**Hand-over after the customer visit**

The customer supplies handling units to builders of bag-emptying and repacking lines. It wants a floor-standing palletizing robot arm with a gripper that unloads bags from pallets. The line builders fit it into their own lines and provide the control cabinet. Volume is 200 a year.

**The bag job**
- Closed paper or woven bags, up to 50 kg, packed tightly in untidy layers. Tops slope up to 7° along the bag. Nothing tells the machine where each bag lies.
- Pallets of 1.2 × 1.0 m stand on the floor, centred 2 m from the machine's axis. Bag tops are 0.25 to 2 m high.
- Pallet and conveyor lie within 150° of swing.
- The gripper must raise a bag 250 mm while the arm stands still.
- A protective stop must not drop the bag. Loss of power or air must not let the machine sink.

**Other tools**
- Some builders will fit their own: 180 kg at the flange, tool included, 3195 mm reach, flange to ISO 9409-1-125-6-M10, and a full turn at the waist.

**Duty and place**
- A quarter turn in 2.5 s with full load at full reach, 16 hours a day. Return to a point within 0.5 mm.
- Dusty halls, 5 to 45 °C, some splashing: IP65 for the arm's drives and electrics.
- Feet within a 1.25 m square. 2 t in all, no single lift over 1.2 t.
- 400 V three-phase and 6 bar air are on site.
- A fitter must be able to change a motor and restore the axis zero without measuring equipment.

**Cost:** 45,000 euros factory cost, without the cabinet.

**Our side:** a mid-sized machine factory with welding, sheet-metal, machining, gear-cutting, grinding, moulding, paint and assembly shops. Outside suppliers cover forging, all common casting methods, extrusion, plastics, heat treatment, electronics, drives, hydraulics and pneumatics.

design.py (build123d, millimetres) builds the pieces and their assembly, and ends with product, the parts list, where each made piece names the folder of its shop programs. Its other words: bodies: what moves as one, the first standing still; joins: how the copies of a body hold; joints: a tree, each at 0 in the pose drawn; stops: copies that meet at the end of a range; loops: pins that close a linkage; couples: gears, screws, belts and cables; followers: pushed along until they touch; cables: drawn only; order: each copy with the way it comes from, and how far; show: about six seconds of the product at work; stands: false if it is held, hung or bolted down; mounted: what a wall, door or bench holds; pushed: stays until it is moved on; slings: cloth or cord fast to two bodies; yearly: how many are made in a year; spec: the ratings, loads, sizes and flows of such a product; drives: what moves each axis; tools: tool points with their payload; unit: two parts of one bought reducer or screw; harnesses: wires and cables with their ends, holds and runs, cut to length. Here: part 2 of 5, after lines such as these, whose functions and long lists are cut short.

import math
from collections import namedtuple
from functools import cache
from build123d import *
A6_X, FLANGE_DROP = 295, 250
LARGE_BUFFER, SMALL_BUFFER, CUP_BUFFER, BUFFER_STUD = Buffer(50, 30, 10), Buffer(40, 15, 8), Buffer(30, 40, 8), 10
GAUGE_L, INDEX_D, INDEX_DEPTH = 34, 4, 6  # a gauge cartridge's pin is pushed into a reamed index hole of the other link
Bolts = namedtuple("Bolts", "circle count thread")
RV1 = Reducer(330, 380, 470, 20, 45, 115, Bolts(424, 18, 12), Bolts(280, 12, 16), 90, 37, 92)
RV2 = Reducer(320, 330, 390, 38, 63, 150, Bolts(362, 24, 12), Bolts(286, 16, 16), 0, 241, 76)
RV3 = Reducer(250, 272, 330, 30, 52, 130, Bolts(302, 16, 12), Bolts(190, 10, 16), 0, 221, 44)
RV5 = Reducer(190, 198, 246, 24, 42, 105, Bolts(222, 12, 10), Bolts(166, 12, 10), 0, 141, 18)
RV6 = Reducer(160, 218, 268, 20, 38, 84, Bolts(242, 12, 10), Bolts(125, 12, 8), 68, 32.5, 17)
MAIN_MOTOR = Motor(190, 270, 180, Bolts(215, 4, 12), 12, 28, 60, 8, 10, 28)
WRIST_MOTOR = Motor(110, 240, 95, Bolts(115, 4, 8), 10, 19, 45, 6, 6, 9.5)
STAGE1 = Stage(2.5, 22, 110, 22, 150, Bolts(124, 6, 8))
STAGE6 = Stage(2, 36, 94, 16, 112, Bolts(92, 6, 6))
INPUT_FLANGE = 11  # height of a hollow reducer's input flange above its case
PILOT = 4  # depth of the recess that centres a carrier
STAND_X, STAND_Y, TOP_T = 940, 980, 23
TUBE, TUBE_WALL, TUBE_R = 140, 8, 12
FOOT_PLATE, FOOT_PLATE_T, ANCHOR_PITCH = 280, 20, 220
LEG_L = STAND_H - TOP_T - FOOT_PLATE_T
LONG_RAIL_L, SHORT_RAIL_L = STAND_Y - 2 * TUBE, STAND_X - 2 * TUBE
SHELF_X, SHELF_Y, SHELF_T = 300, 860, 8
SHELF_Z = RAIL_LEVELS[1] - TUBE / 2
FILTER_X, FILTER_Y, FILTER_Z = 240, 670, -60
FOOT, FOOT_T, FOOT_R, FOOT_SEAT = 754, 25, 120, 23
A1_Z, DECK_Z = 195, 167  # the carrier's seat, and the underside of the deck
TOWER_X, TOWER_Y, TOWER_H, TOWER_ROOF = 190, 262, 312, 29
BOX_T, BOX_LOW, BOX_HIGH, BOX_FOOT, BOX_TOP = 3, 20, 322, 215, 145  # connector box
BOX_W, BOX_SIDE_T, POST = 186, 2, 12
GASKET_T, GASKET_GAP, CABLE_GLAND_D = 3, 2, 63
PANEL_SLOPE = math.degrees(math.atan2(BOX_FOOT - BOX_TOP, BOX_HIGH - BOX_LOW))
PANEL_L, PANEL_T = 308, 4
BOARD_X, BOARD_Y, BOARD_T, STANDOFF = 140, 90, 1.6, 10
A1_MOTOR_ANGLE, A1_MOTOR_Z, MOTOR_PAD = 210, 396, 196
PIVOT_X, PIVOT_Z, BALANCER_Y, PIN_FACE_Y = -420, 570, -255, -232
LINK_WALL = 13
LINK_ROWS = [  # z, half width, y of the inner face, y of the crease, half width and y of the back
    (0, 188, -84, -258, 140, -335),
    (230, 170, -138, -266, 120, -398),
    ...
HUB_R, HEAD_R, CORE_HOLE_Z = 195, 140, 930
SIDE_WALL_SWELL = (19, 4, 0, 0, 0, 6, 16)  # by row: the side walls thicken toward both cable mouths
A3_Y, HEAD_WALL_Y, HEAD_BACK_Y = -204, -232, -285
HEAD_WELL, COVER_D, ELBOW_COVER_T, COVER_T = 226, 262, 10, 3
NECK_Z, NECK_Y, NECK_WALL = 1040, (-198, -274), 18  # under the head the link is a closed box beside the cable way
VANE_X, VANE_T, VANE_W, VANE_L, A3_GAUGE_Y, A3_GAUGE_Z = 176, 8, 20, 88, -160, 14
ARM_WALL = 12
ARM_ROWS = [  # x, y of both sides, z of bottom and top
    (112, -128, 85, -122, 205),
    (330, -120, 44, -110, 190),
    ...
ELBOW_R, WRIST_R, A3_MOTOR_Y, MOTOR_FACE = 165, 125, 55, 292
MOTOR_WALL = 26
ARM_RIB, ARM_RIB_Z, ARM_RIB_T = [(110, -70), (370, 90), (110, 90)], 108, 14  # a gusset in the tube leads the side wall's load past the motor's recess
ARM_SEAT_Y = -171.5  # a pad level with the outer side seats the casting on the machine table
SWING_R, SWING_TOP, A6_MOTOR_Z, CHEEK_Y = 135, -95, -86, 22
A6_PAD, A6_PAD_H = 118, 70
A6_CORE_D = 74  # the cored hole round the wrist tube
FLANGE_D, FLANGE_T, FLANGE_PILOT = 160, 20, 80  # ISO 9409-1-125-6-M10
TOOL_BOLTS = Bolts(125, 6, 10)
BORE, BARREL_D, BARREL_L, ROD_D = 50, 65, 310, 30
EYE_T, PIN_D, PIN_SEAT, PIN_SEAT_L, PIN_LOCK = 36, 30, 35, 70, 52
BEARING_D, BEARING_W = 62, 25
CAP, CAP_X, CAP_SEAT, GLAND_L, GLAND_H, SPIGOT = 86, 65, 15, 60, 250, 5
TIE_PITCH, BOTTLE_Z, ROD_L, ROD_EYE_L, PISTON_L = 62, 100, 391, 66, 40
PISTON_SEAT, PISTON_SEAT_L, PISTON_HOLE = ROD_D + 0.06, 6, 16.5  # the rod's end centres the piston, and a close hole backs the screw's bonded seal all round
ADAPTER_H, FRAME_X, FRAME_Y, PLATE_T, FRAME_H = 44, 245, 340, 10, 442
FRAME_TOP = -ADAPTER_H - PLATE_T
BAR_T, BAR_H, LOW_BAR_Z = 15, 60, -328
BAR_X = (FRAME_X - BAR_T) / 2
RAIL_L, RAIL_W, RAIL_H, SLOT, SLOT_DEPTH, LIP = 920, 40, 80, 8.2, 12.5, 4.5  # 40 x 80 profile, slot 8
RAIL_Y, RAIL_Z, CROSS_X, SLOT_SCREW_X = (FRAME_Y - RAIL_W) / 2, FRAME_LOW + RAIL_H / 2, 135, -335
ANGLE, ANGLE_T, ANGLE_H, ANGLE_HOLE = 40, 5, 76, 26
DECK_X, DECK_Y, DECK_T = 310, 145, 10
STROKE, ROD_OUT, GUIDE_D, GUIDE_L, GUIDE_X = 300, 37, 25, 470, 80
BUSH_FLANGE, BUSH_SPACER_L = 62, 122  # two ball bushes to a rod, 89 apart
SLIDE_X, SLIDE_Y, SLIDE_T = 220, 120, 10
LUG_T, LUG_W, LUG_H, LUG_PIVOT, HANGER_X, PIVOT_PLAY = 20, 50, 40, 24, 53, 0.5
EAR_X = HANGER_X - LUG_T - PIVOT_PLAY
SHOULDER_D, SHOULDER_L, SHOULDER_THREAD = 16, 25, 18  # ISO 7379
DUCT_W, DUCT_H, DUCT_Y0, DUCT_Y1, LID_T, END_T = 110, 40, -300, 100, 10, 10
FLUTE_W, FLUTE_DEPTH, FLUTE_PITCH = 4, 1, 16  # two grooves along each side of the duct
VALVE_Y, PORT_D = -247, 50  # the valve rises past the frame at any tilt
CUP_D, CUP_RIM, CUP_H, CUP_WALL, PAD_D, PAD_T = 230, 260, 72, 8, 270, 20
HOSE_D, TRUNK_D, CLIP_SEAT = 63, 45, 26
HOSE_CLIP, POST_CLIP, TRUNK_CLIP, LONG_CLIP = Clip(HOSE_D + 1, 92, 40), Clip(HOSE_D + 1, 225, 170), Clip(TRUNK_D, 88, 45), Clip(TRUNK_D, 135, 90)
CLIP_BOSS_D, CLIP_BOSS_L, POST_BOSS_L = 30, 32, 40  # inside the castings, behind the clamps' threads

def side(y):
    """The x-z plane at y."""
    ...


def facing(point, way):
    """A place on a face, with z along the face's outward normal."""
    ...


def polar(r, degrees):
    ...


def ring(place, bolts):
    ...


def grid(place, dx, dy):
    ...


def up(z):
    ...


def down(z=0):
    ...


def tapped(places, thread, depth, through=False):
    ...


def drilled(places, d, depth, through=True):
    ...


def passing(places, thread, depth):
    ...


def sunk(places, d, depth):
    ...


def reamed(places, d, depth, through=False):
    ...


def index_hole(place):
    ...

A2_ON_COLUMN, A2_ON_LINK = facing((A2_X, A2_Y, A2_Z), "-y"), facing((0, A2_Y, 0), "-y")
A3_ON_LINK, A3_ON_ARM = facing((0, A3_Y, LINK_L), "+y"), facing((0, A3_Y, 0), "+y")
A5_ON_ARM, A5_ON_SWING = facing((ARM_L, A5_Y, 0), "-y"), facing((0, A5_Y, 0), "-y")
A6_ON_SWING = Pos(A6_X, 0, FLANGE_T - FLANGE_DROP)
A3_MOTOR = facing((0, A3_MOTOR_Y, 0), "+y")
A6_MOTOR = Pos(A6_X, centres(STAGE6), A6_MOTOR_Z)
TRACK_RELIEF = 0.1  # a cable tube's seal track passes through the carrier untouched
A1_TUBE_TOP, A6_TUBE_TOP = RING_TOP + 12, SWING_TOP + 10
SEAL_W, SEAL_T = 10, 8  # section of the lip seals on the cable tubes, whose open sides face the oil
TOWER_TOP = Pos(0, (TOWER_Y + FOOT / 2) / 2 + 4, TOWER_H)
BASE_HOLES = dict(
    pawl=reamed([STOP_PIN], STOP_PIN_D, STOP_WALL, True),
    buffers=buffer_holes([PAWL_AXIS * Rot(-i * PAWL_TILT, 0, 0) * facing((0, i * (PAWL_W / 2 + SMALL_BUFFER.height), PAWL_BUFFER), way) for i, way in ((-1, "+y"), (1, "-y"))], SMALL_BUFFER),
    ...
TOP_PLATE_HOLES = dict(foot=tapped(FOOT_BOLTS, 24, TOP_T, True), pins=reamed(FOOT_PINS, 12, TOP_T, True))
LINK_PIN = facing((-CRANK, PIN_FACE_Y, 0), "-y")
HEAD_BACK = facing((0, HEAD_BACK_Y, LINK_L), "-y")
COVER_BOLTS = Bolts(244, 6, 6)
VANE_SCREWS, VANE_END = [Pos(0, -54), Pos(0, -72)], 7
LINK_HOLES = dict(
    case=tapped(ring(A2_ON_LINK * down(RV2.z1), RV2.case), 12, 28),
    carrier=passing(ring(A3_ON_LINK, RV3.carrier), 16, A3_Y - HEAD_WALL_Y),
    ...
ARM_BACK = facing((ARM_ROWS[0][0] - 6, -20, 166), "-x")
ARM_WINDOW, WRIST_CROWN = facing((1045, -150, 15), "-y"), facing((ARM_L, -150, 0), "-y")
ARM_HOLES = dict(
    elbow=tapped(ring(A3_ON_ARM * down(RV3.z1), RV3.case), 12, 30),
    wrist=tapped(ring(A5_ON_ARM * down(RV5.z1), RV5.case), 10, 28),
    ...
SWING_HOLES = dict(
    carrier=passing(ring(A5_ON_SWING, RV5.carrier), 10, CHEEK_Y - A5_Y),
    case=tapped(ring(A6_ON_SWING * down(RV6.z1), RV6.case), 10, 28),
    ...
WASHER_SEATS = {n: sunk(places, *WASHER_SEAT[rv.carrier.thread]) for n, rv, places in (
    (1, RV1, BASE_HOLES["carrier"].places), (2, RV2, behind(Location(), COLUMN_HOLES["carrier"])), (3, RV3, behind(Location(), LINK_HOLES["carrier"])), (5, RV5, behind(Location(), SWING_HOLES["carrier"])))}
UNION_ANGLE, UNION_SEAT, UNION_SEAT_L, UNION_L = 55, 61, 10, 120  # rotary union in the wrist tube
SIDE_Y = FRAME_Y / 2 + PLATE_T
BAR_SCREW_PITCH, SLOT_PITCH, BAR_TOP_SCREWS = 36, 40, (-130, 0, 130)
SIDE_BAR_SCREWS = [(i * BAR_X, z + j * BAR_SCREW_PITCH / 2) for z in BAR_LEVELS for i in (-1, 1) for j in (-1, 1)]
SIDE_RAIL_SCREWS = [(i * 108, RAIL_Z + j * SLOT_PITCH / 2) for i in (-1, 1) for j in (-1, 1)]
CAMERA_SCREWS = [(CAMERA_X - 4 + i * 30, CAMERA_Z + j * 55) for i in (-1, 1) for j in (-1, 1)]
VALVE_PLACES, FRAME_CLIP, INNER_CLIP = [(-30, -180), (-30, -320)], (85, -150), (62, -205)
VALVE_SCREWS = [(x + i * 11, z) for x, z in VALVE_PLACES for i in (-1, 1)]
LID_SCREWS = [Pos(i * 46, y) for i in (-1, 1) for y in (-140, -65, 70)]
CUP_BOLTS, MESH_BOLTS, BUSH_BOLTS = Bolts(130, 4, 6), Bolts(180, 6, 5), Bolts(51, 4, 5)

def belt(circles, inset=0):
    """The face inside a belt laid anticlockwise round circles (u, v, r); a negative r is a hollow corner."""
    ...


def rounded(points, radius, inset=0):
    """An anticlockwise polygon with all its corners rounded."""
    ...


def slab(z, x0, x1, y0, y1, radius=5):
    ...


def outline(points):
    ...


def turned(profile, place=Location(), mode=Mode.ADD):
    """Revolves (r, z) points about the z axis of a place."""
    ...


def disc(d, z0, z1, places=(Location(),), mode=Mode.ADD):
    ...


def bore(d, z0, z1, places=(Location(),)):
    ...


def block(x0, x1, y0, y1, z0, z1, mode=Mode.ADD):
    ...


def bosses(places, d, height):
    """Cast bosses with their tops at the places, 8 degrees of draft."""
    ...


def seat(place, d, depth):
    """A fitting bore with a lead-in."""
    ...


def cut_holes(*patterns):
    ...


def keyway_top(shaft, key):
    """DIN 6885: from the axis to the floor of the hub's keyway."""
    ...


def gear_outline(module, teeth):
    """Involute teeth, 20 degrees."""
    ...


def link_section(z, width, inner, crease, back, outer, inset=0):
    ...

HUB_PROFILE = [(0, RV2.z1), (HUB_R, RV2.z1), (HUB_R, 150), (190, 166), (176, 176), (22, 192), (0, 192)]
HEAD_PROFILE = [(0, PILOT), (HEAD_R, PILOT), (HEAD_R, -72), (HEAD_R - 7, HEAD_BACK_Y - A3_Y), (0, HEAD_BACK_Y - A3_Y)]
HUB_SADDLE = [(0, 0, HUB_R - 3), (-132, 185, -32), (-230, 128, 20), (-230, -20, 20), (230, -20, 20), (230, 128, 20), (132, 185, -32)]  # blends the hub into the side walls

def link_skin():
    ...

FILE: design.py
@cache
def link_cores():
    with BuildPart() as saddle:
        turned([(0, 0), (264, 0), (264, 176), *HUB_PROFILE[-3:]], A2_ON_LINK)
        extrude(side(0) * belt(HUB_SADDLE), amount=200, dir=(0, -1, 0), mode=Mode.INTERSECT)
    with BuildPart() as duct:
        loft([link_section(z, width - more, *rest, inset=LINK_WALL) for (z, width, *rest), more in zip(LINK_ROWS, SIDE_WALL_SWELL)])
        add(saddle.part, mode=Mode.SUBTRACT)
        bore(2 * HEAD_R + 6, 20, NECK_Y[1] - A3_Y + NECK_WALL / 2, [A3_ON_LINK])
        turned(HEAD_PROFILE, A3_ON_LINK, Mode.SUBTRACT)
        block(-200, 200, -400, NECK_Y[1], 1250, 1400, Mode.SUBTRACT)
        bore(HEAD_WELL, -10, 120, [HEAD_BACK])
        for y in (NECK_Y[0] - NECK_WALL, NECK_Y[1]):
            block(-200, 200, y, y + NECK_WALL, NECK_Z, 1400, Mode.SUBTRACT)
        bore(CLIP_BOSS_D, 0, -CLIP_BOSS_L, LINK_HOLES["clips"].places)
        disc(44, -40, 60, [facing((0, -184, CORE_HOLE_Z), "+y")])
    with BuildPart() as gear:
        r = RV2.body / 2
        turned([(0, -30), (r - 4, -30), (r - 4, RV2.z1 + 18), (r + 3, RV2.z1 + 18), (r + 3, RV2.length + 2), (r - 2, RV2.length + 6), (0, RV2.length + 6)], A2_ON_LINK)
    with BuildPart() as well:
        disc(HEAD_WELL, HEAD_BACK_Y - HEAD_WALL_Y, 70, [HEAD_BACK])
    return duct.part, gear.part, well.part


def make_link_arm():
    with BuildPart() as link:
        add(link_skin())
        for core in link_cores():
            add(core, mode=Mode.SUBTRACT)
        seat(A2_ON_LINK * down(RV2.z1), RV2.body, 20)
        seat(A3_ON_LINK * up(PILOT), RV3.output, PILOT)
        seat(LINK_PIN, PIN_SEAT, PIN_SEAT_L + 2)
        bore(32, 0, 12, LINK_HOLES["oil"].places)
        bore(CLIP_SEAT, 0, 8, LINK_HOLES["trunk"].places + LINK_HOLES["clips"].places)
        cut_holes(*LINK_HOLES.values())
        cut_holes(WASHER_SEATS[3])
    return link.part


VANE_HOLES = passing(VANE_SCREWS, 6, VANE_T), reamed([Location()], INDEX_D, VANE_T, True)


def make_zero_vane():
    with BuildPart() as vane:
        block(-VANE_W / 2, VANE_W / 2, VANE_END - VANE_L, VANE_END, -VANE_T, 0)
        cut_holes(*VANE_HOLES)
    return vane.part


# ---------------------------------------------------------------- forearm
def arm_section(x, y0, y1, z0, z1, inset=0):
    return Plane.YZ.offset(x) * rounded([(y0 + 5, z0), (y1 - 5, z0), (y1, 0), (y1 - 8, z1), (y0 + 8, z1), (y0, 0)], 24, inset)


@cache
def arm_skin():
    with BuildPart() as skin:
        loft([arm_section(*row) for row in ARM_ROWS])
        top = A3_MOTOR_Y - A3_Y
        turned([(0, RV3.z1), (ELBOW_R, RV3.z1), (ELBOW_R, top - 22), (ELBOW_R - 6, top - 7), (ELBOW_R - 20, top), (0, top)], A3_ON_ARM)
        turned([(0, RV5.z1), (WRIST_R, RV5.z1), (WRIST_R, 108), (119, 125), (102, 136), (0, 146)], A5_ON_ARM)
        for way in (-1, 1):  # the lugs that meet the A3 buffers
            loft([slab(z, *sorted((way * 130, way * x)), -130 - half, -130 + half) for z, x, half in ((0, 212, 18), (28, 209, 17), (74, 144, 15))], ruled=True)
        loft([slab(z, -209 + draft, -180 - draft, ARM_SEAT_Y + draft, -140) for z, draft in ((0, 0), (27, 0.6))])
        loft([slab(z, 180 + draft, VANE_X + GAUGE_L + 2 - draft, ARM_SEAT_Y + draft, -140, 3) for z, draft in ((0, 0), (27, 0.6))])
        loft([slab(z, x0, x1, -41 - half, -41 + half) for z, x0, x1, half in ((-186, 58, 108, 10), (-140, 40, 160, 12), (-104, 36, 250, 15))], ruled=True)
        with BuildSketch(Plane(ARM_BACK)):
            RectangleRounded(62, 160, 14)
        extrude(amount=-10)
    return skin.part


@cache
def arm_cores():
    with BuildPart() as tube:
        loft([arm_section(*row, inset=ARM_WALL) for row in ARM_ROWS])
        block(0, ARM_ROWS[0][0] + 14, -200, 200, -300, 300, Mode.SUBTRACT)
        bore(2 * ELBOW_R - 16, 0, 320, [A3_ON_ARM])
        extrude(up(ARM_RIB_Z) * outline(ARM_RIB), amount=ARM_RIB_T / 2, both=True, mode=Mode.SUBTRACT)
        bore(2 * WRIST_R - 8, 0, 200, [A5_ON_ARM])
        bore(CLIP_BOSS_D, 0, -CLIP_BOSS_L, ARM_HOLES["clips"].places + ARM_HOLES["hose"].places)
        with BuildSketch(Plane(ARM_BACK)):
            SlotOverall(100, 40, rotation=90)
        extrude(amount=40, both=True)
        with BuildSketch(Plane(ARM_WINDOW * up(-30))):
            SlotOverall(90, 70)
        extrude(amount=100)
    with BuildPart() as elbow:
        r, top = RV3.body / 2, A3_MOTOR_Y - A3_Y
        turned([(0, -10), (r - 4, -10), (r - 4, RV3.z1 + 18), (r + 3, RV3.z1 + 18), (r + 3, RV3.z1 + 38), (r + 12, RV3.z1 + 50), (r + 12, top - 36), (r + 2, top - MOTOR_WALL), (60, top - MOTOR_WALL), (60, top + 50), (0, top + 50)], A3_ON_ARM)
        bore(26, 0, -34, ARM_HOLES["motor"].places)
        bore(24, 0, -27, ARM_HOLES["branch"].places)
    with BuildPart() as wrist:
        r = RV5.body / 2
        turned([(0, -30), (r - 4, -30), (r - 4, RV5.z1 + 14), (r + 3, RV5.z1 + 14), (r + 3, RV5.length + 2), (r - 2, RV5.length + 6), (0, RV5.length + 6)], A5_ON_ARM)
    return tube.part, elbow.part, wrist.part


def make_forearm():
    with BuildPart() as arm:
        add(arm_skin())
        for core in arm_cores():
            add(core, mode=Mode.SUBTRACT)
        seat(A3_ON_ARM * down(RV3.z1), RV3.body, 20)
        seat(A5_ON_ARM * down(RV5.z1), RV5.body, 16)
        bore(MOTOR_FACE, 0, 40, [A3_MOTOR])
        seat(A3_MOTOR, MAIN_MOTOR.pilot, 5)
        bore(44, 0, 20, ARM_HOLES["wrist_oil"].places)
        bore(CLIP_SEAT, 0, 10, ARM_HOLES["clips"].places + ARM_HOLES["hose"].places)
        bore(26, 0, 20, [WRIST_CROWN])
        cut_holes(*ARM_HOLES.values())
    return arm.part


# ---------------------------------------------------------------- swing housing
SWING_ROWS = [(-10, 112, 62, 40), (0, 116, 66, 44), (CHEEK_Y, 112, 62, 40)]  # y, radii at the hub, the heel and the toe
NECK_ROWS = [(60, -8, 18, -160, -120), (130, -24, 44, -178, -102), (215, -70, 84, -184, -102), (290, -104, 108, -184, -104)]
NECK_FLOOR = A6_ON_SWING.position.Z + RV6.z1 + SWING_HOLES["case"].depth + 10  # the oil room stays 10 above the reducer's blind screw holes


@cache
def swing_skin():
    with BuildPart() as skin:
        loft([side(y) * belt([(0, 0, hub), (40, -118, heel), (215, -141, toe)]) for y, hub, heel, toe in SWING_ROWS], ruled=True)
        loft([Plane.YZ.offset(x) * rounded([(y0, z0 - y0 / 12), (0, z0), (y1, z0 + y1 / 12), (y1, z1 - y1 / 12), (0, z1), (y0, z1 + y0 / 12)], 7) for x, y0, y1, z0, z1 in NECK_ROWS])
        top = SWING_TOP - A6_ON_SWING.position.Z
        turned([(0, RV6.z1), (SWING_R, RV6.z1), (SWING_R, top - 26), (SWING_R - 5, top - 12), (SWING_R - 18, top - 3), (0, top + 1)], A6_ON_SWING)
        with BuildSketch(Plane(A6_MOTOR)):
            RectangleRounded(A6_PAD, A6_PAD, 24)
        extrude(amount=-A6_PAD_H)
        bosses([Pos(A6_X, 0, A6_MOTOR_Z)], 106, 14)
        bosses(SWING_HOLES["oil"].places + SWING_HOLES["clip"].places + SWING_HOLES["union"].places, 30, 14)
    return skin.part


@cache
def swing_core():
    with BuildPart() as gear:
        r, roof = RV6.body / 2, SWING_TOP - 13 - A6_ON_SWING.position.Z
        turned([(0, -20), (r - 4, -20), (r - 4, RV6.z1 + 14), (r + 3, RV6.z1 + 14), (r + 3, roof - 8), (r - 5, roof), (A6_CORE_D / 2, roof), (A6_CORE_D / 2, roof + 60), (0, roof + 60)], A6_ON_SWING)
        disc(84, 38, -60, [A6_MOTOR])
        loft([Plane.YZ.offset(x) * slab(0, y0, y1, NECK_FLOOR, -118, 7) for x, y0, y1 in ((106, -2, 18), (215, -54, 68))])
        bore(22, 0, -27, SWING_HOLES["motor"].places + SWING_HOLES["clip"].places + SWING_HOLES["union"].places)
    return gear.part


def make_swing_housing():
    with BuildPart() as swing:
        add(swing_skin())
        add(swing_core(), mode=Mode.SUBTRACT)
        bore(142, 10, -40, [A5_ON_SWING])
        seat(A5_ON_SWING * up(PILOT), RV5.output, PILOT)
        seat(A6_ON_SWING * down(RV6.z1), RV6.body, 16)
        seat(A6_MOTOR, WRIST_MOTOR.pilot, 5)
        seat(Pos(A6_X, 0, A6_MOTOR_Z), RV6.bore + 2 * SEAL_W, SEAL_T + 1)
        cut_holes(*SWING_HOLES.values())
        cut_holes(WASHER_SEATS[5])
    return swing.part


# ---------------------------------------------------------------- flat plates
def plate(length, width, thickness, *patterns, corner=2):
    """A plate with its top face at z = 0."""
    with BuildPart() as part:
        with BuildSketch():
            RectangleRounded(length, width, corner)
        extrude(amount=-thickness)
        if patterns:
            cut_holes(*patterns)
    return part.part


def spots(points, dx=0, dy=0):
    return [Pos(x + dx, y + dy) for x, y in points]


# ---------------------------------------------------------------- pedestal
BLOWER = Pos(30, 0, SHELF_Z)
BLOWER_FEET = grid(Location(), 200, 120)
SHELF_HOLES = tapped([Pos(0, BLOWER.position.Y) * p for p in BLOWER_FEET], 8, SHELF_T, True)
FILTER_PLATE = (230, 130, 10)
FILTER_PLATE_AT = facing((FILTER_X, STAND_Y / 2 + FILTER_PLATE[2], -120), "+y")
FILTER_HOLES = tapped(grid(Location(), 202, 96), 8, FILTER_PLATE[2], True)


def square_tube(length):
    with BuildPart() as tube:
        with BuildSketch():
            RectangleRounded(TUBE, TUBE, TUBE_R)
            RectangleRounded(TUBE - 2 * TUBE_WALL, TUBE - 2 * TUBE_WALL, TUBE_R - TUBE_WALL, mode=Mode.SUBTRACT)
        extrude(amount=length)
        cut_holes(VENT)
    return tube.part


VENT = drilled([facing((0, -TUBE / 2, 60), "-y")], 5, TUBE_WALL)  # lets the air out during welding


def make_leg():
    return square_tube(LEG_L)


def make_long_rail():
    return square_tube(LONG_RAIL_L)


def make_short_rail():
    return square_tube(SHORT_RAIL_L)


def make_pedestal_top():
    return plate(STAND_X, STAND_Y, TOP_T, *TOP_PLATE_HOLES.values(), corner=TUBE_R)


def make_foot_plate():
    return plate(FOOT_PLATE, FOOT_PLATE, FOOT_PLATE_T, drilled(grid(Location(), ANCHOR_PITCH, ANCHOR_PITCH), 22, FOOT_PLATE_T), corner=15)


def make_blower_shelf():
    return plate(SHELF_X, SHELF_Y, SHELF_T, SHELF_HOLES, corner=8)


def make_filter_plate():
    return plate(*FILTER_PLATE, FILTER_HOLES, corner=8)


# ---------------------------------------------------------------- connector box (y = 0 on the base's flank) and covers
BOX = Pos(0, FOOT / 2, 0)
PANEL = BOX * Pos(0, (BOX_FOOT + BOX_TOP) / 2, (BOX_LOW + BOX_HIGH) / 2) * Rot(PANEL_SLOPE - 90, 0, 0) * up(PANEL_T + 0.7)
POSTS = [(y, z) for z, far in ((BOX_LOW + BOX_T + POST / 2, BOX_FOOT), (BOX_HIGH - BOX_T - POST / 2, BOX_TOP)) for y in (16, far - 16)]
POST_HOLES = tapped([up(BOX_W / 2), down(-BOX_W / 2)], 5, 14)
BOARD = BOX * Pos(0, 95, BOX_LOW + BOX_T + STANDOFF)
BOARD_HOLES = grid(Location(), BOARD_X - 10, BOARD_Y - 10) + grid(Location(), 0, BOARD_Y - 10)
SOCKETS = [Pos(36, 40), Pos(-36, -30)]  # data and motor power, heavy-duty size 24 B
SOCKET_SCREWS = [p for socket in SOCKETS for p in grid(socket, 32, 130)]
AIR_INLET = tapped([Pos(36, -105)], 18, PANEL_T, True)
CABLE_GLAND = facing((0, 0, TOWER_H - TOWER_ROOF - LONG_CLIP.height), "-y")
EARTH_STUD = Pos(60, 170, BOX_LOW + BOX_T)
BOX_HOLES = [tapped([BOX.inverse() * BOARD * p * up(-STANDOFF) for p in BOARD_HOLES], 3, BOX_T, True), tapped([EARTH_STUD], 5, BOX_T, True)]
TOWER_COVER = (170, 92, 6)
ELBOW_CLIP_HOLE = tapped([Pos(-25, -80)], 10, ELBOW_COVER_T, True)
ELBOW_COVER_HOLES = passing(ring(Location(), COVER_BOLTS), 6, ELBOW_COVER_T), ELBOW_CLIP_HOLE


def make_box_frame():
    with BuildPart() as frame:
        with BuildSketch(Plane.YZ) as section:
            Polygon((0, BOX_LOW), (BOX_FOOT, BOX_LOW), (BOX_FOOT, BOX_LOW + BOX_T), (BOX_T, BOX_LOW + BOX_T), (BOX_T, BOX_HIGH - BOX_T), (BOX_TOP, BOX_HIGH - BOX_T), (BOX_TOP, BOX_HIGH), (0, BOX_HIGH), align=None)
            outer, inner = section.vertices().group_by(Axis.X)[:2]
            fillet(outer, 2 * BOX_T)
            fillet([v for v in section.vertices() if abs(v.X - BOX_T) < 0.01], BOX_T)
        extrude(amount=BOX_W / 2, both=True)
        bore(CABLE_GLAND_D + 1, 0, -BOX_T, [CABLE_GLAND])
        cut_holes(passing([BOX.inverse() * p * up(BOX_T) for p in BASE_HOLES["box"].places], 8, BOX_T), *BOX_HOLES)
    return frame.part


def make_connector_panel():
    with BuildPart() as panel:
        add(plate(BOX_W, PANEL_L, PANEL_T, tapped(SOCKET_SCREWS, 4, PANEL_T, True), AIR_INLET))
        with BuildSketch(), Locations(*SOCKETS):
            RectangleRounded(36, 112, 3)
        extrude(amount=-PANEL_T, mode=Mode.SUBTRACT)
    return panel.part


def make_box_post():
    with BuildPart() as post:
        Box(POST, POST, BOX_W)
        cut_holes(POST_HOLES)
    return post.part


def box_cover(thickness):
    with BuildPart() as cover:
        extrude(rounded([(0.5, BOX_LOW), (BOX_FOOT + 4, BOX_LOW), (BOX_TOP + 4, BOX_HIGH), (0.5, BOX_HIGH)], 5), amount=-thickness)
        cut_holes(passing(spots(POSTS), 5, thickness))
    return cover.part


def make_box_side():
    return box_cover(BOX_SIDE_T)


def make_box_gasket():
    return box_cover(GASKET_T)


def make_resolver_board():
    with BuildPart() as board:
        with BuildSketch():
            Rectangle(BOARD_X, BOARD_Y)
            with Locations(*BOARD_HOLES):
                Circle(1.6, mode=Mode.SUBTRACT)
        extrude(amount=BOARD_T)
    return board.part


def make_tower_plate():
    return plate(*TOWER_COVER, passing([TOWER_TOP.inverse() * p for p in BASE_HOLES["top"].places], 8, TOWER_COVER[2]), corner=10)


def make_elbow_cover():
    with BuildPart() as cover:
        disc(COVER_D, 0, -ELBOW_COVER_T)
        cut_holes(*ELBOW_COVER_HOLES)
    return cover.part


def make_forearm_cover():
    return plate(62, 160, COVER_T, passing([ARM_BACK.inverse() * p for p in ARM_HOLES["cover"].places], 6, COVER_T), corner=14)


# ---------------------------------------------------------------- gears, tubes and the tool flange
def stage_z(seat_z, reducer):
    return seat_z + reducer.length + INPUT_FLANGE


WHEEL1_Z, WHEEL6_Z = stage_z(A1_Z, RV1), stage_z(A6_ON_SWING.position.Z, RV6)
PINION1_L, PINION6_L = A1_MOTOR_Z - WHEEL1_Z - 8, A6_MOTOR_Z - WHEEL6_Z - 8
PINION1_HUB, PINION6_HUB = 46, 36
COUPLING_D, COUPLING_L, COUPLING_PLAY = 48, 80, 1
TUBE_COLLAR, TUBE_SEAT, CABLE_TUBE_WALL = 5, 28, 4
A1_TUBE_L, A6_TUBE_L = A1_TUBE_TOP - A1_Z, A6_TUBE_TOP - A6_ON_SWING.position.Z
FLANGE_HOLES = dict(
    tool=tapped(ring(down(), TOOL_BOLTS), 10, FLANGE_T, True),
    dowel=reamed([down() * Pos(TOOL_BOLTS.circle / 2, 0)], 10, 12),
    carrier=passing(ring(down(), RV6.carrier), 8, FLANGE_T),
    heads=sunk(ring(down(), RV6.carrier), 14, 9))


def sleeve(inner, outer, z0, z1, edge=0.5):
    """The (r, z) section of a chamfered ring."""
    a, b = inner / 2, outer / 2
    return [(a + edge, z0), (b - edge, z0), (b, z0 + edge), (b, z1 - edge), (b - edge, z1), (a + edge, z1), (a, z1 - edge), (a, z0 + edge)]


def keyway(motor, z0, z1):
    block(0, keyway_top(motor.shaft, motor.key), -motor.key / 2, motor.key / 2, z0, z1, Mode.SUBTRACT)


def pinion_profile(stage, motor, hub, length):
    r, tip = motor.shaft / 2, stage.module * (stage.pinion + 2) / 2
    return [(r + 0.5, 0), (tip, 0), (tip, stage.width), (hub / 2, stage.width), (hub / 2, length - 1), (hub / 2 - 1, length), (r + 0.5, length), (r, length - 0.5), (r, 0.5)]

def cut_teeth(module, teeth, width):
    extrude(Face(Wire.make_circle(module * (teeth + 6) / 2)) - gear_outline(module, teeth), amount=width, dir=(0, 0, 1), mode=Mode.SUBTRACT)


def pinion(stage, motor, hub, length):
    with BuildPart() as gear:
        turned(pinion_profile(stage, motor, hub, length))
        cut_teeth(stage.module, stage.pinion, stage.width)
        keyway(motor, 0, length)
    return gear.part


def wheel_bore(reducer):
    return reducer.bore + 10


def wheel(stage, reducer):
    with BuildPart() as gear:
        extrude(gear_outline(stage.module, stage.wheel), amount=stage.width, dir=(0, 0, 1))
        seat(down(), wheel_bore(reducer), stage.width)
        cut_holes(passing(ring(up(stage.width), stage.bolts), stage.bolts.thread, stage.width))
    return gear.part


def make_a1_pinion():
    return pinion(STAGE1, MAIN_MOTOR, PINION1_HUB, PINION1_L)


def make_a6_pinion():
    return pinion(STAGE6, WRIST_MOTOR, PINION6_HUB, PINION6_L)


def make_a1_wheel():
    return wheel(STAGE1, RV1)


def make_a6_wheel():
    return wheel(STAGE6, RV6)


COUPLING_PROFILE = sleeve(MAIN_MOTOR.shaft, COUPLING_D, 0, COUPLING_L)
COUPLING_HOLE = tapped([facing((COUPLING_D / 2, 0, COUPLING_L - 25), "+x")], 5, 7, True)  # a set screw bears on the motor's key


def make_a3_coupling():
    with BuildPart() as coupling:
        turned(COUPLING_PROFILE)
        keyway(MAIN_MOTOR, 0, COUPLING_L)
        cut_holes(COUPLING_HOLE)
    return coupling.part


def lathe_part(profile, *patterns):
    with BuildPart() as part:
        turned(profile)
        if patterns:
            cut_holes(*patterns)
    return part.part


def cable_tube_profile(reducer, length):
    """Pressed into the carrier up to its collar, 0.06 tight; the lip seal runs on its far end. At A6 the collar centres the tool flange."""
    r, track, collar = reducer.bore / 2 + 0.03, (reducer.bore - TRACK_RELIEF) / 2, reducer.bore / 2 + 5.97
    inside = reducer.bore / 2 - CABLE_TUBE_WALL
    return [(inside + 1.5, -TUBE_COLLAR), (collar, -TUBE_COLLAR), (collar, 0), (r, 0), (r, TUBE_SEAT), (track, TUBE_SEAT), (track, length - 2), (track - 1, length),
            (inside + 1.5, length), (inside, length - 1.5), (inside, 1.5 - TUBE_COLLAR)]


def make_a1_cable_tube():
    return lathe_part(cable_tube_profile(RV1, A1_TUBE_L))


def wrist_tube_profile():
    *outside, _, (r, _), foot = cable_tube_profile(RV6, A6_TUBE_L)
    return [*outside, (UNION_SEAT / 2 + 0.5, A6_TUBE_L), (UNION_SEAT / 2, A6_TUBE_L - 0.5), (UNION_SEAT / 2, A6_TUBE_L - UNION_SEAT_L), (r, A6_TUBE_L - UNION_SEAT_L), foot]


def make_wrist_tube():
    return lathe_part(wrist_tube_profile())


FLANGE_PROFILE = sleeve(FLANGE_PILOT, FLANGE_D, 0, FLANGE_T, 1)


def make_tool_flange():
    return lathe_part(FLANGE_PROFILE, *FLANGE_HOLES.values())


WRIST_COVER_T = 18
WRIST_COVER_PROFILE = sleeve(RV6.output + 12, RV6.flange, -WRIST_COVER_T, 0, 1.5)
WRIST_COVER_HOLES = dict(heads=sunk(ring(Location(), RV6.case), 18, 11), screws=passing(ring(Location(), Bolts(206, 4, 4)), 4, WRIST_COVER_T))
A6_GAUGE = tapped([facing((-RV6.flange / 2, 0, -WRIST_COVER_T / 2), "-x")], 8, (RV6.flange - RV6.output - 12) / 2, True)
A6_INDEX = index_hole(facing((-RV6.output / 2, 0, RV6.z0 - WRIST_COVER_T / 2), "-x"))
WRIST_COVER_THREADS = tapped([up(RV6.z0) * p * down() for p in WRIST_COVER_HOLES["screws"].places], 4, 10)


def make_wrist_cover():
    return lathe_part(WRIST_COVER_PROFILE, *WRIST_COVER_HOLES.values(), A6_GAUGE)


# ---------------------------------------------------------------- counterbalance: each piece's z runs along the rod, but a pin's along the pin
# Oil on the rod side, 2 x 0.95 L of nitrogen charged to 150 bar, filled to 176 bar with the link arm upright: 22 kN.
# Leaning fully forward draws the rod out by 240: 223 bar, 28 kN, 5660 N m about A2. As a real gas, a fast stroke reaches 262 bar from 20 C,
# and 304 bar and 38 kN from 55 C: 76% of the 400 bar for which the circuit is rated and at which its burst disc opens.
# The forward buffer is touched at 246 and is solid at 266; the piston has 268.
TIES = grid(Location(), TIE_PITCH, TIE_PITCH)
CAP_T, EYE_R = 27, CAP / 2
BEARING_SEAT, BEARING_SEAT_L, BEARING_SHOULDER, CIRCLIP_GROOVE = facing((0, -EYE_T / 2, 0), "-y"), (EYE_T + BEARING_W) / 2, 56, (65, 2.15)  # DIN 472
CIRCLIP_SEAT = facing((0, -BEARING_W / 2, 0), "-y")
GREASE_HOLE = tapped([facing((-EYE_R, 0, 0), "-x")], 6, EYE_R - BEARING_D / 2, True)  # meets the groove in the bearing's outer ring
PIN_COLLAR = PIN_FACE_Y - BALANCER_Y - BEARING_W / 2
PIN_L = PIN_COLLAR + BEARING_W - 0.5
LOCK_GROOVE, LOCK_GROOVE_W = 29, 7.2  # takes the dog point of a set screw
PIN_PROFILE = [(0, -PIN_SEAT_L), (PIN_SEAT / 2 - 0.8, -PIN_SEAT_L), (PIN_SEAT / 2 + 0.025, 2 - PIN_SEAT_L), (PIN_SEAT / 2 + 0.025, 0), (22, 0), (22, 4), (18.5, 4), (18.5, PIN_COLLAR),
               (PIN_D / 2, PIN_COLLAR), (PIN_D / 2, PIN_L - 1), (PIN_D / 2 - 1, PIN_L), (0, PIN_L)]
PIN_HOLE = tapped([up(PIN_L)], 12, 28)
BARREL_PROFILE = sleeve(BORE, BARREL_D - 0.06, 0, BARREL_L, 1)
ROD_PROFILE = [(0, 0), (ROD_D / 2 - 1, 0), (ROD_D / 2, 2), (ROD_D / 2, ROD_L - 2), (ROD_D / 2 - 1, ROD_L), (0, ROD_L)]
ROD_HOLES = tapped([down(), up(ROD_L)], 16, 36)
RETAINER_SCREWS = ring(Rot(0, 0, 45), Bolts(64, 4, 6))
BARREL_SEAL = (58, 2)  # recess for an O-ring 53 x 2.5
SEAL_GROOVE, SEAL_SQUEEZE = (40, 7.5), 0.7  # U-cups 30 x 40 x 7 and 40 x 50 x 7
BACKUP_T, WIPER, PISTON_RECESS, RETAINER_PILOT, RETAINER_T = 1.5, (38, 5), 17.5, 3, 8
ROD_SEAL_SEAT = (SEAL_GROOVE[0], SEAL_GROOVE[1] + BACKUP_T + RETAINER_PILOT)
Groove = namedtuple("Groove", "d z width")
PISTON_D, PISTON_GROOVES = BORE - 0.2, dict(wiper=Groove(42, 4, 5.2), seal=Groove(SEAL_GROOVE[0], 14, SEAL_GROOVE[1]), guide=Groove(47, 26, 9.7))  # from the air side
PISTON_PROFILE = [(13, 0), (PISTON_D / 2 - 1, 0), (PISTON_D / 2, 1), (PISTON_D / 2, PISTON_L - 1), (PISTON_D / 2 - 1, PISTON_L),
                  (PISTON_SEAT / 2, PISTON_L), (PISTON_SEAT / 2, PISTON_L - PISTON_SEAT_L), (PISTON_HOLE / 2, PISTON_L - PISTON_SEAT_L), (PISTON_HOLE / 2, PISTON_RECESS), (13, PISTON_RECESS)]
VENT_X, VENT_Z = 22, 42  # the air side breathes through a filter under the cap
BREATHER = facing((CAP / 2, 0, VENT_Z), "+x")
CAP_HOLES = dict(
    ties=tapped([up(CAP_X) * p for p in TIES], 12, 24),
    vent=drilled([Pos(VENT_X, 0, CAP_X - CAP_SEAT)], 5, CAP_X - CAP_SEAT - VENT_Z, False),
    way=drilled([BREATHER], 5, CAP / 2 - VENT_X + 3, False),
    breather=tapped([BREATHER], 8, 12))
GLAND_HOLES = dict(
    ties=passing([up(GLAND_L) * p for p in TIES], 12, GLAND_L),
    bottles=tapped([down() * Pos(i * BOTTLE_Z, 0) for i in (-1, 1)], 18, 30),
    gallery=drilled([facing((i * GLAND_H / 2, 0, 26), way) for i, way in ((-1, "-x"), (1, "+x"))], 11, GLAND_H / 2 - 20),
    ports=tapped([facing((i * GLAND_H / 2, 0, 26), way) for i, way in ((-1, "-x"), (1, "+x"))], 18, 22),  # each opens into an accumulator's hole
    gauge=tapped([facing((-65, -CAP / 2, 26), "-y")], 18, 16),
    gauge_way=drilled([facing((-65, -CAP / 2, 26), "-y")], 6, CAP / 2),
    retainer=tapped([up(GLAND_L) * p for p in RETAINER_SCREWS], 6, 16))
GLAND_ROOM, GLAND_ROOM_L = 46, 33
ROD_EYE_HOLE = tapped([down(-ROD_EYE_L)], 16, 30)
RETAINER_BORE, RETAINER_SPIGOT = ROD_D + 0.2, SEAL_GROOVE[0] - 0.04
RETAINER_PROFILE = [(RETAINER_BORE / 2, -RETAINER_PILOT), (RETAINER_SPIGOT / 2, -RETAINER_PILOT), (RETAINER_SPIGOT / 2, 0), (39, 0), (39, RETAINER_T), (22, RETAINER_T), (22, 17), (21, 18),
                    (WIPER[0] / 2, 18), (WIPER[0] / 2, 18 - WIPER[1]), (RETAINER_BORE / 2, 18 - WIPER[1])]


def make_balancer_pin():
    with BuildPart() as pin:
        turned(PIN_PROFILE)
        turned([(r, i * LOCK_GROOVE_W / 2 - PIN_LOCK) for r, i in ((LOCK_GROOVE / 2, -1), (PIN_SEAT, -1), (PIN_SEAT, 1), (LOCK_GROOVE / 2, 1))], mode=Mode.SUBTRACT)
        cut_holes(PIN_HOLE)
    return pin.part


def make_balancer_barrel():
    return lathe_part(BARREL_PROFILE)


def make_balancer_rod():
    return lathe_part(ROD_PROFILE, ROD_HOLES)


def make_balancer_piston():
    with BuildPart() as piston:
        turned(PISTON_PROFILE)
        for d, z, width in PISTON_GROOVES.values():
            turned([(d / 2, z), (BORE, z), (BORE, z + width), (d / 2, z + width)], mode=Mode.SUBTRACT)
    return piston.part


def eye_outline(r, end):
    """An eye about the origin, in the x-z plane, with a shank as far as z = end."""
    nose = Edge.make_three_point_arc((r, 0), (0, -math.copysign(r, end)), (-r, 0))
    return side(0) * Face(Wire([nose, *Wire.make_polygon([(-r, 0), (-r, end), (r, end), (r, 0)], close=False).edges()]))


def bearing_seat():
    seat(BEARING_SEAT, BEARING_D, BEARING_SEAT_L)
    bore(BEARING_SHOULDER, 0, -EYE_T, [BEARING_SEAT])
    bore(CIRCLIP_GROOVE[0], 0, CIRCLIP_GROOVE[1], [CIRCLIP_SEAT])
    cut_holes(GREASE_HOLE)


def make_balancer_cap():
    with BuildPart() as cap:
        block(-CAP / 2, CAP / 2, -CAP / 2, CAP / 2, CAP_X - CAP_T, CAP_X)
        extrude(eye_outline(EYE_R, CAP_X), amount=EYE_T / 2, both=True)
        seat(up(CAP_X), BARREL_D, CAP_SEAT)
        bearing_seat()
        cut_holes(*CAP_HOLES.values())
    return cap.part


def make_balancer_gland():
    with BuildPart() as gland:
        block(-GLAND_H / 2, GLAND_H / 2, -CAP / 2, CAP / 2, 0, GLAND_L)
        seat(down(), BARREL_D, SPIGOT)
        bore(BARREL_SEAL[0], 0, SPIGOT + BARREL_SEAL[1])
        bore(GLAND_ROOM, 0, GLAND_ROOM_L)
        bore(ROD_D + 0.1, 0, GLAND_L)
        seat(up(GLAND_L), *ROD_SEAL_SEAT)
        cut_holes(*GLAND_HOLES.values())
    return gland.part


def make_seal_retainer():
    with BuildPart() as retainer:
        turned(RETAINER_PROFILE)
        bore(26, 0, RETAINER_T, TIES)
        cut_holes(passing([up(RETAINER_T) * p for p in RETAINER_SCREWS], 6, RETAINER_T))
    return retainer.part


def make_rod_eye():
    with BuildPart() as eye:
        extrude(eye_outline(EYE_R, -ROD_EYE_L), amount=EYE_T / 2, both=True)
        bearing_seat()
        cut_holes(ROD_EYE_HOLE)
    return eye.part


# ---------------------------------------------------------------- gripper frame
ADAPTER_HALF = [(FLANGE_D / 2, 0), (FLANGE_PILOT / 2 - 0.03, 0), (FLANGE_PILOT / 2 - 0.03, 5), (FLANGE_PILOT / 2 - 1, 6), (34, 6), (30, 2)]  # a pilot at each end
ADAPTER_PROFILE = ADAPTER_HALF + [(r, -ADAPTER_H - z) for r, z in ADAPTER_HALF[::-1]]
TOOL_DOWEL = [Pos(TOOL_BOLTS.circle / 2, 0)]
ADAPTER_HOLES = dict(bolts=passing(ring(Location(), TOOL_BOLTS), 10, ADAPTER_H), dowel=reamed(TOOL_DOWEL, 10, ADAPTER_H, True))
HEAD_PLATE_SCREWS = [Pos(i * BAR_X, y) for i in (-1, 1) for y in BAR_TOP_SCREWS]
BAR_END_HOLES = tapped([facing((i * FRAME_Y / 2, j * BAR_SCREW_PITCH / 2, 0), way) for i, way in ((-1, "-x"), (1, "+x")) for j in (-1, 1)], 6, 20)
BAR_TOP_HOLES = tapped([facing((x, BAR_H / 2, 0), "+y") for x in BAR_TOP_SCREWS], 6, 20)
FRAME_MID = FRAME_TOP - FRAME_H / 2
SIDE_HOLES = [passing(spots(SIDE_BAR_SCREWS, dy=-FRAME_MID), 6, PLATE_T), passing(spots(SIDE_RAIL_SCREWS, dy=-FRAME_MID), 8, PLATE_T)]
BAR_HEADS = sunk(SIDE_HOLES[0].places, 11, 6.2)
CAMERA_PLATE_HOLES = [*SIDE_HOLES, BAR_HEADS._replace(places=[p * down(-PLATE_T) for p in BAR_HEADS.places]), passing(spots(CAMERA_SCREWS, dy=-FRAME_MID), 8, PLATE_T)]
VALVE_PLATE_HOLES = [*SIDE_HOLES, BAR_HEADS, tapped(spots(VALVE_SCREWS, dy=-FRAME_MID), 4, PLATE_T, True), tapped(spots([FRAME_CLIP, INNER_CLIP], dy=-FRAME_MID), 10, PLATE_T, True)]
ANGLE_HOLES = [facing((ANGLE_T, ANGLE_HOLE, z), "+x") for z in (-SLOT_PITCH / 2, SLOT_PITCH / 2)] + [facing((ANGLE_HOLE, ANGLE_T, z), "+y") for z in (-SLOT_PITCH / 2, SLOT_PITCH / 2)]
GUIDES = [Pos(i * GUIDE_X, 0) for i in (-1, 1)]
CYLINDER_PITCH, CYLINDER_COLLAR, BALL_BUSH_D = 46.5, 40, 40  # ISO 15552, 50 bore
DECK_HOLES = dict(
    profiles=passing(grid(Location(), 2 * CROSS_X, 100), 8, DECK_T),
    cylinder=passing(grid(Location(), CYLINDER_PITCH, CYLINDER_PITCH), 8, DECK_T),
    bushes=passing([p for guide in GUIDES for p in ring(guide, BUSH_BOLTS)], 5, DECK_T))
GUIDE_PROFILE = [(0, 0), (GUIDE_D / 2 - 1, 0), (GUIDE_D / 2, 1), (GUIDE_D / 2, GUIDE_L - 1), (GUIDE_D / 2 - 1, GUIDE_L), (0, GUIDE_L)]
GUIDE_HOLE = tapped([down()], 10, 26)
SLIDE_HOLES = dict(rod=passing([Location()], 16, SLIDE_T), guides=passing(GUIDES, 10, SLIDE_T), hangers=passing(grid(Location(), 2 * HANGER_X, 32), 8, SLIDE_T),
                   buffers=tapped(grid(Location(), 0, SLIDE_Y - CUP_BUFFER.d), CUP_BUFFER.thread, SLIDE_T, True))
SPACER_PROFILE = sleeve(BALL_BUSH_D, BUSH_FLANGE, 0, BUSH_SPACER_L)
SPACER_HOLES = tapped(ring(down(), BUSH_BOLTS) + ring(up(BUSH_SPACER_L), BUSH_BOLTS), 5, 17)
LUG_HOLES = tapped(grid(up(LUG_PIVOT), 0, 32), 8, 20)
LUG_EYE = [facing((LUG_T / 2, 0, 0), "+x")]
HANGER_EYE, EAR_EYE = reamed(LUG_EYE, SHOULDER_D, LUG_T, True), tapped(LUG_EYE, 12, LUG_T, True)
EAR_SEAT = sunk(LUG_EYE, SHOULDER_D, SHOULDER_L - LUG_T - 2 * PIVOT_PLAY)  # the screw's shoulder, not its thread, takes the shear


def make_flange_adapter():
    return lathe_part(ADAPTER_PROFILE, *ADAPTER_HOLES.values())


HEAD_PLATE_HOLES = [passing(ring(Location(), TOOL_BOLTS), 10, PLATE_T), passing(HEAD_PLATE_SCREWS, 6, PLATE_T), reamed(TOOL_DOWEL, 10, PLATE_T, True)]


def make_head_plate():
    with BuildPart() as head:
        add(plate(FRAME_X, 2 * SIDE_Y, PLATE_T, *HEAD_PLATE_HOLES))
        seat(Location(), FLANGE_PILOT, PLATE_T)
    return head.part


def cross_bar(*patterns):
    with BuildPart() as bar:
        Box(FRAME_Y, BAR_H, BAR_T)
        cut_holes(*patterns)
    return bar.part


def make_top_bar():
    return cross_bar(BAR_END_HOLES, BAR_TOP_HOLES)


def make_low_bar():
    return cross_bar(BAR_END_HOLES)


def make_camera_plate():
    return plate(FRAME_X, FRAME_H, PLATE_T, *CAMERA_PLATE_HOLES)


def make_valve_plate():
    return plate(FRAME_X, FRAME_H, PLATE_T, *VALVE_PLATE_HOLES)


def rail_outline():
    """40 x 80 profile with six slots 8."""
    half = [(SLOT / 2, 0), (SLOT / 2, LIP), (10, LIP), (10, 7), (4.5, SLOT_DEPTH)]
    slot = [(-u, v) for u, v in half] + half[::-1]
    points = []
    for turn, reach, width, slots in ((0, RAIL_H, RAIL_W, (0,)), (90, RAIL_W, RAIL_H, (-20, 20)), (180, RAIL_H, RAIL_W, (0,)), (270, RAIL_W, RAIL_H, (-20, 20))):
        face = [(1.5 - width / 2, 0), *[(c + u, v) for c in slots for u, v in slot], (width / 2 - 1.5, 0)]
        points += [tuple(Vector(u, v - reach / 2).rotate(Axis.Z, turn))[:2] for u, v in face]
    return points


RAIL_VOIDS = [[(17, -7), (17, 7), (11, 7), (4, 13), (-4, 13), (-11, 7), (-17, 7), (-17, -7), (-11, -7), (-4, -13), (4, -13), (11, -7)],
              *[[(polar(3.6, a)[0], y + polar(3.6, a)[1]) for a in range(0, 360, 30)] for y in (-20, 20)]]


def profile_rail(length):
    with BuildPart() as rail:
        with BuildSketch():
            Polygon(*rail_outline(), align=None)
            for void in RAIL_VOIDS:
                Polygon(*void, align=None, mode=Mode.SUBTRACT)
        extrude(amount=length / 2, both=True)
    return rail.part


CROSS_L = FRAME_Y - 2 * RAIL_W


def make_gripper_rail():
    return profile_rail(RAIL_L)


def make_cross_profile():
    return profile_rail(CROSS_L)


def make_corner_angle():
    with BuildPart() as angle:
        with BuildSketch():
            Rectangle(ANGLE, ANGLE_T, align=Align.MIN)
            Rectangle(ANGLE_T, ANGLE, align=Align.MIN)
        extrude(amount=ANGLE_H / 2, both=True)
        cut_holes(passing(ANGLE_HOLES, 8, ANGLE_T))
    return angle.part


def make_cylinder_plate():
    with BuildPart() as deck:
        add(plate(DECK_X, DECK_Y, DECK_T, *DECK_HOLES.values(), corner=8))
        for place in [Location(), *GUIDES]:
            seat(place, BALL_BUSH_D, DECK_T)
    return deck.part


def make_bush_spacer():
    return lathe_part(SPACER_PROFILE, SPACER_HOLES)


def make_guide_rod():
    return lathe_part(GUIDE_PROFILE, GUIDE_HOLE)


def make_slide_plate():
    return plate(SLIDE_X, SLIDE_Y, SLIDE_T, *SLIDE_HOLES.values(), corner=8)


def lug(*eye):
    with BuildPart() as part:
        block(-LUG_T / 2, LUG_T / 2, -LUG_W / 2, LUG_W / 2, LUG_PIVOT - LUG_H, LUG_PIVOT)
        cut_holes(LUG_HOLES, *eye)
    return part.part


def make_hanger():
    return lug(HANGER_EYE)


def make_ear():
    return lug(EAR_EYE, EAR_SEAT)


# ---------------------------------------------------------------- suction head (y = 0 under its pivot)
# 400 mbar on the 214 cup holds 1440 N. The faces between cup, duct, lid, ears, end plate and valve are put together with flange sealant
DUCT_L, DUCT_MID, CHANNEL_W, CHANNEL_H, CUP_ROOF = DUCT_Y1 - DUCT_Y0, (DUCT_Y0 + DUCT_Y1) / 2, 70, 32, 10
SUCTION_VALVE_SCREWS = grid(Pos(0, VALVE_Y), 92, 70)
END_SCREWS = grid(Location(), 90, 0)
FLUTES = {face: [Pos(i * DUCT_W / 2, DUCT_MID, (j * FLUTE_PITCH - DUCT_H) / 2) for j in (-1, 1)] for face, i in (("-X", -1), ("+X", 1))}
DUCT_ENDS = [facing((0, DUCT_Y0, -DUCT_H / 2), "-y"), facing((0, DUCT_Y1, -DUCT_H / 2), "+y")]
DUCT_HOLES = dict(
    lid=tapped(LID_SCREWS + SUCTION_VALVE_SCREWS, 6, 16),
    cup=tapped(ring(down(-DUCT_H), CUP_BOLTS), 6, 16),
    ends=tapped([end * p for end in DUCT_ENDS for p in END_SCREWS], 6, 14),
    blow=drilled(DUCT_ENDS[:1], 14, 14))
LID_HOLES = [passing(LID_SCREWS, 6, LID_T), passing(grid(Location(), 2 * EAR_X, 32), 8, LID_T), passing(SUCTION_VALVE_SCREWS, 6, LID_T)]
EAR_HEADS = sunk(grid(Location(), 2 * EAR_X, 32), 16, 10)
END_HOLES = passing(END_SCREWS, 6, END_T)
BLOW_PORT = tapped([Location()], 18, END_T, True)
MESH_D, MESH_T, MESH_Z = 200, 2.5, -30
CUP_PROFILE = [(PORT_D / 2 + 5, 0), (PORT_D / 2 + 5, -CUP_ROOF), (80, -CUP_ROOF), (80, MESH_Z), (CUP_D / 2 - CUP_WALL, MESH_Z), (CUP_D / 2 - CUP_WALL, -CUP_H),
               (CUP_RIM / 2, -CUP_H), (CUP_RIM / 2, 5 - CUP_H), (CUP_D / 2, 5 - CUP_H), (CUP_D / 2, -2), (CUP_D / 2 - 2, 0)]
CUP_HOLES = dict(duct=passing(ring(down(-CUP_ROOF), CUP_BOLTS), 6, CUP_ROOF), mesh=tapped(ring(down(MESH_Z), MESH_BOLTS), 5, 14))


def channel_outline():
    return slab(0, -CHANNEL_W / 2, CHANNEL_W / 2, DUCT_Y0 + 14, DUCT_Y1 - 14, 12)


def make_suction_duct():
    with BuildPart() as duct:
        block(-DUCT_W / 2, DUCT_W / 2, DUCT_Y0, DUCT_Y1, -DUCT_H, 0)
        extrude(channel_outline(), amount=-CHANNEL_H, mode=Mode.SUBTRACT)
        bore(PORT_D + 10, 0, -DUCT_H)
        with Locations(*FLUTES["-X"], *FLUTES["+X"]):
            Box(2 * FLUTE_DEPTH, DUCT_L, FLUTE_W, mode=Mode.SUBTRACT)
        cut_holes(*DUCT_HOLES.values(), EAR_HEADS)
    return duct.part


def make_duct_lid():
    with BuildPart() as lid:
        extrude(slab(0, -DUCT_W / 2, DUCT_W / 2, DUCT_Y0, DUCT_Y1, 2), amount=-LID_T)
        cut_holes(*LID_HOLES, drilled([Pos(0, VALVE_Y)], PORT_D, LID_T))
    return lid.part


def make_end_plate():
    return plate(DUCT_W, DUCT_H + 2 * LID_T - 2, END_T, END_HOLES, BLOW_PORT, corner=18)


def make_end_cap():
    return plate(DUCT_W, DUCT_H - 2, END_T, END_HOLES, corner=4)


def make_cup_body():
    return lathe_part(CUP_PROFILE, *CUP_HOLES.values())


def make_cup_screen():
    with BuildPart() as screen:
        with BuildSketch():
            Circle(MESH_D / 2)
            for k in range(1, 6):
                with PolarLocations(14 * k, 6 * k):
                    Circle(4.5, mode=Mode.SUBTRACT)
        extrude(amount=-MESH_T)
        cut_holes(passing(ring(Location(), MESH_BOLTS), 5, MESH_T))
    return screen.part


def make_foam_pad():
    with BuildPart() as pad:
        with BuildSketch():
            Circle(PAD_D / 2)
            Circle(CUP_D / 2 - CUP_WALL, mode=Mode.SUBTRACT)
        extrude(amount=-PAD_T)
    return pad.part


# ---------------------------------------------------------------- bought: two-stage cycloidal reducers
Inside = namedtuple("Inside", "pins race crank crank_d spur z_discs z_hold z_gears z_lid")
RING_PINS = 30


def inside(rv):
    """Radii of the pin ring, the main bearings' bore, the crank circle and the spur gears, and the levels of the stack."""
    pins, span = rv.body / 2 - round(rv.body / 16), rv.length - rv.z0
    race, width = pins - round(rv.body / 22), round(span / 7)
    crank = round((race + rv.bore / 2 + 6) / 2) if rv.bore else round(0.58 * race)
    spur = min(crank - rv.bore / 2 - 9, pins - crank - 2) if rv.bore else round(0.66 * crank)
    z_lid = rv.length - round(span / 14)
    z_gears = z_lid - round(span / 8)
    return Inside(pins, race, crank, round(rv.body / 12), spur, rv.z0 + 6 + width, z_gears - 1 - width, z_gears, z_lid)


def thirds(radius, start=0):
    return [Pos(*polar(radius, start + 120 * k)) for k in range(3)]


def input_d(rv):
    return 2 * (inside(rv).crank - inside(rv).spur) - 0.4


def ring_groove(d, z, cord):
    return [(d / 2 - 0.8 * cord, z - 0.65 * cord), (d / 2, z - 0.65 * cord), (d / 2, z + 0.65 * cord), (d / 2 - 0.8 * cord, z + 0.65 * cord)]


def o_ring(d, z, cord):
    with BuildPart() as seal:
        with Locations(up(z)):
            Torus(d / 2 - 0.4 * cord, cord / 2)
    return seal.part


def oil_port(rv, angle):
    """M10 x 1, sunk in the rim of the case's flange."""
    return tapped([Rot(0, 0, angle) * facing((rv.flange / 2 - 3.5, 0, (rv.z0 + rv.z1) / 2), "+x")], 10, 10)


OIL_PORTS = {1: oil_port(RV1, 240), 2: oil_port(RV2, 120), 5: oil_port(RV5, 120), 6: oil_port(RV6, 120)}  # A1 and A6 drain here, just above their seals; A2 and A5 are filled here
# The gear rooms have no vents, so they are filled by measure and keep an air cushion: A1 4.0, A2 1.3, A3 5.7, A5 0.4 and A6 1.15 L.
OIL_WINDOWS = 6  # in the back of each case, out to the pin ring: the gearing and the link's room share one bath
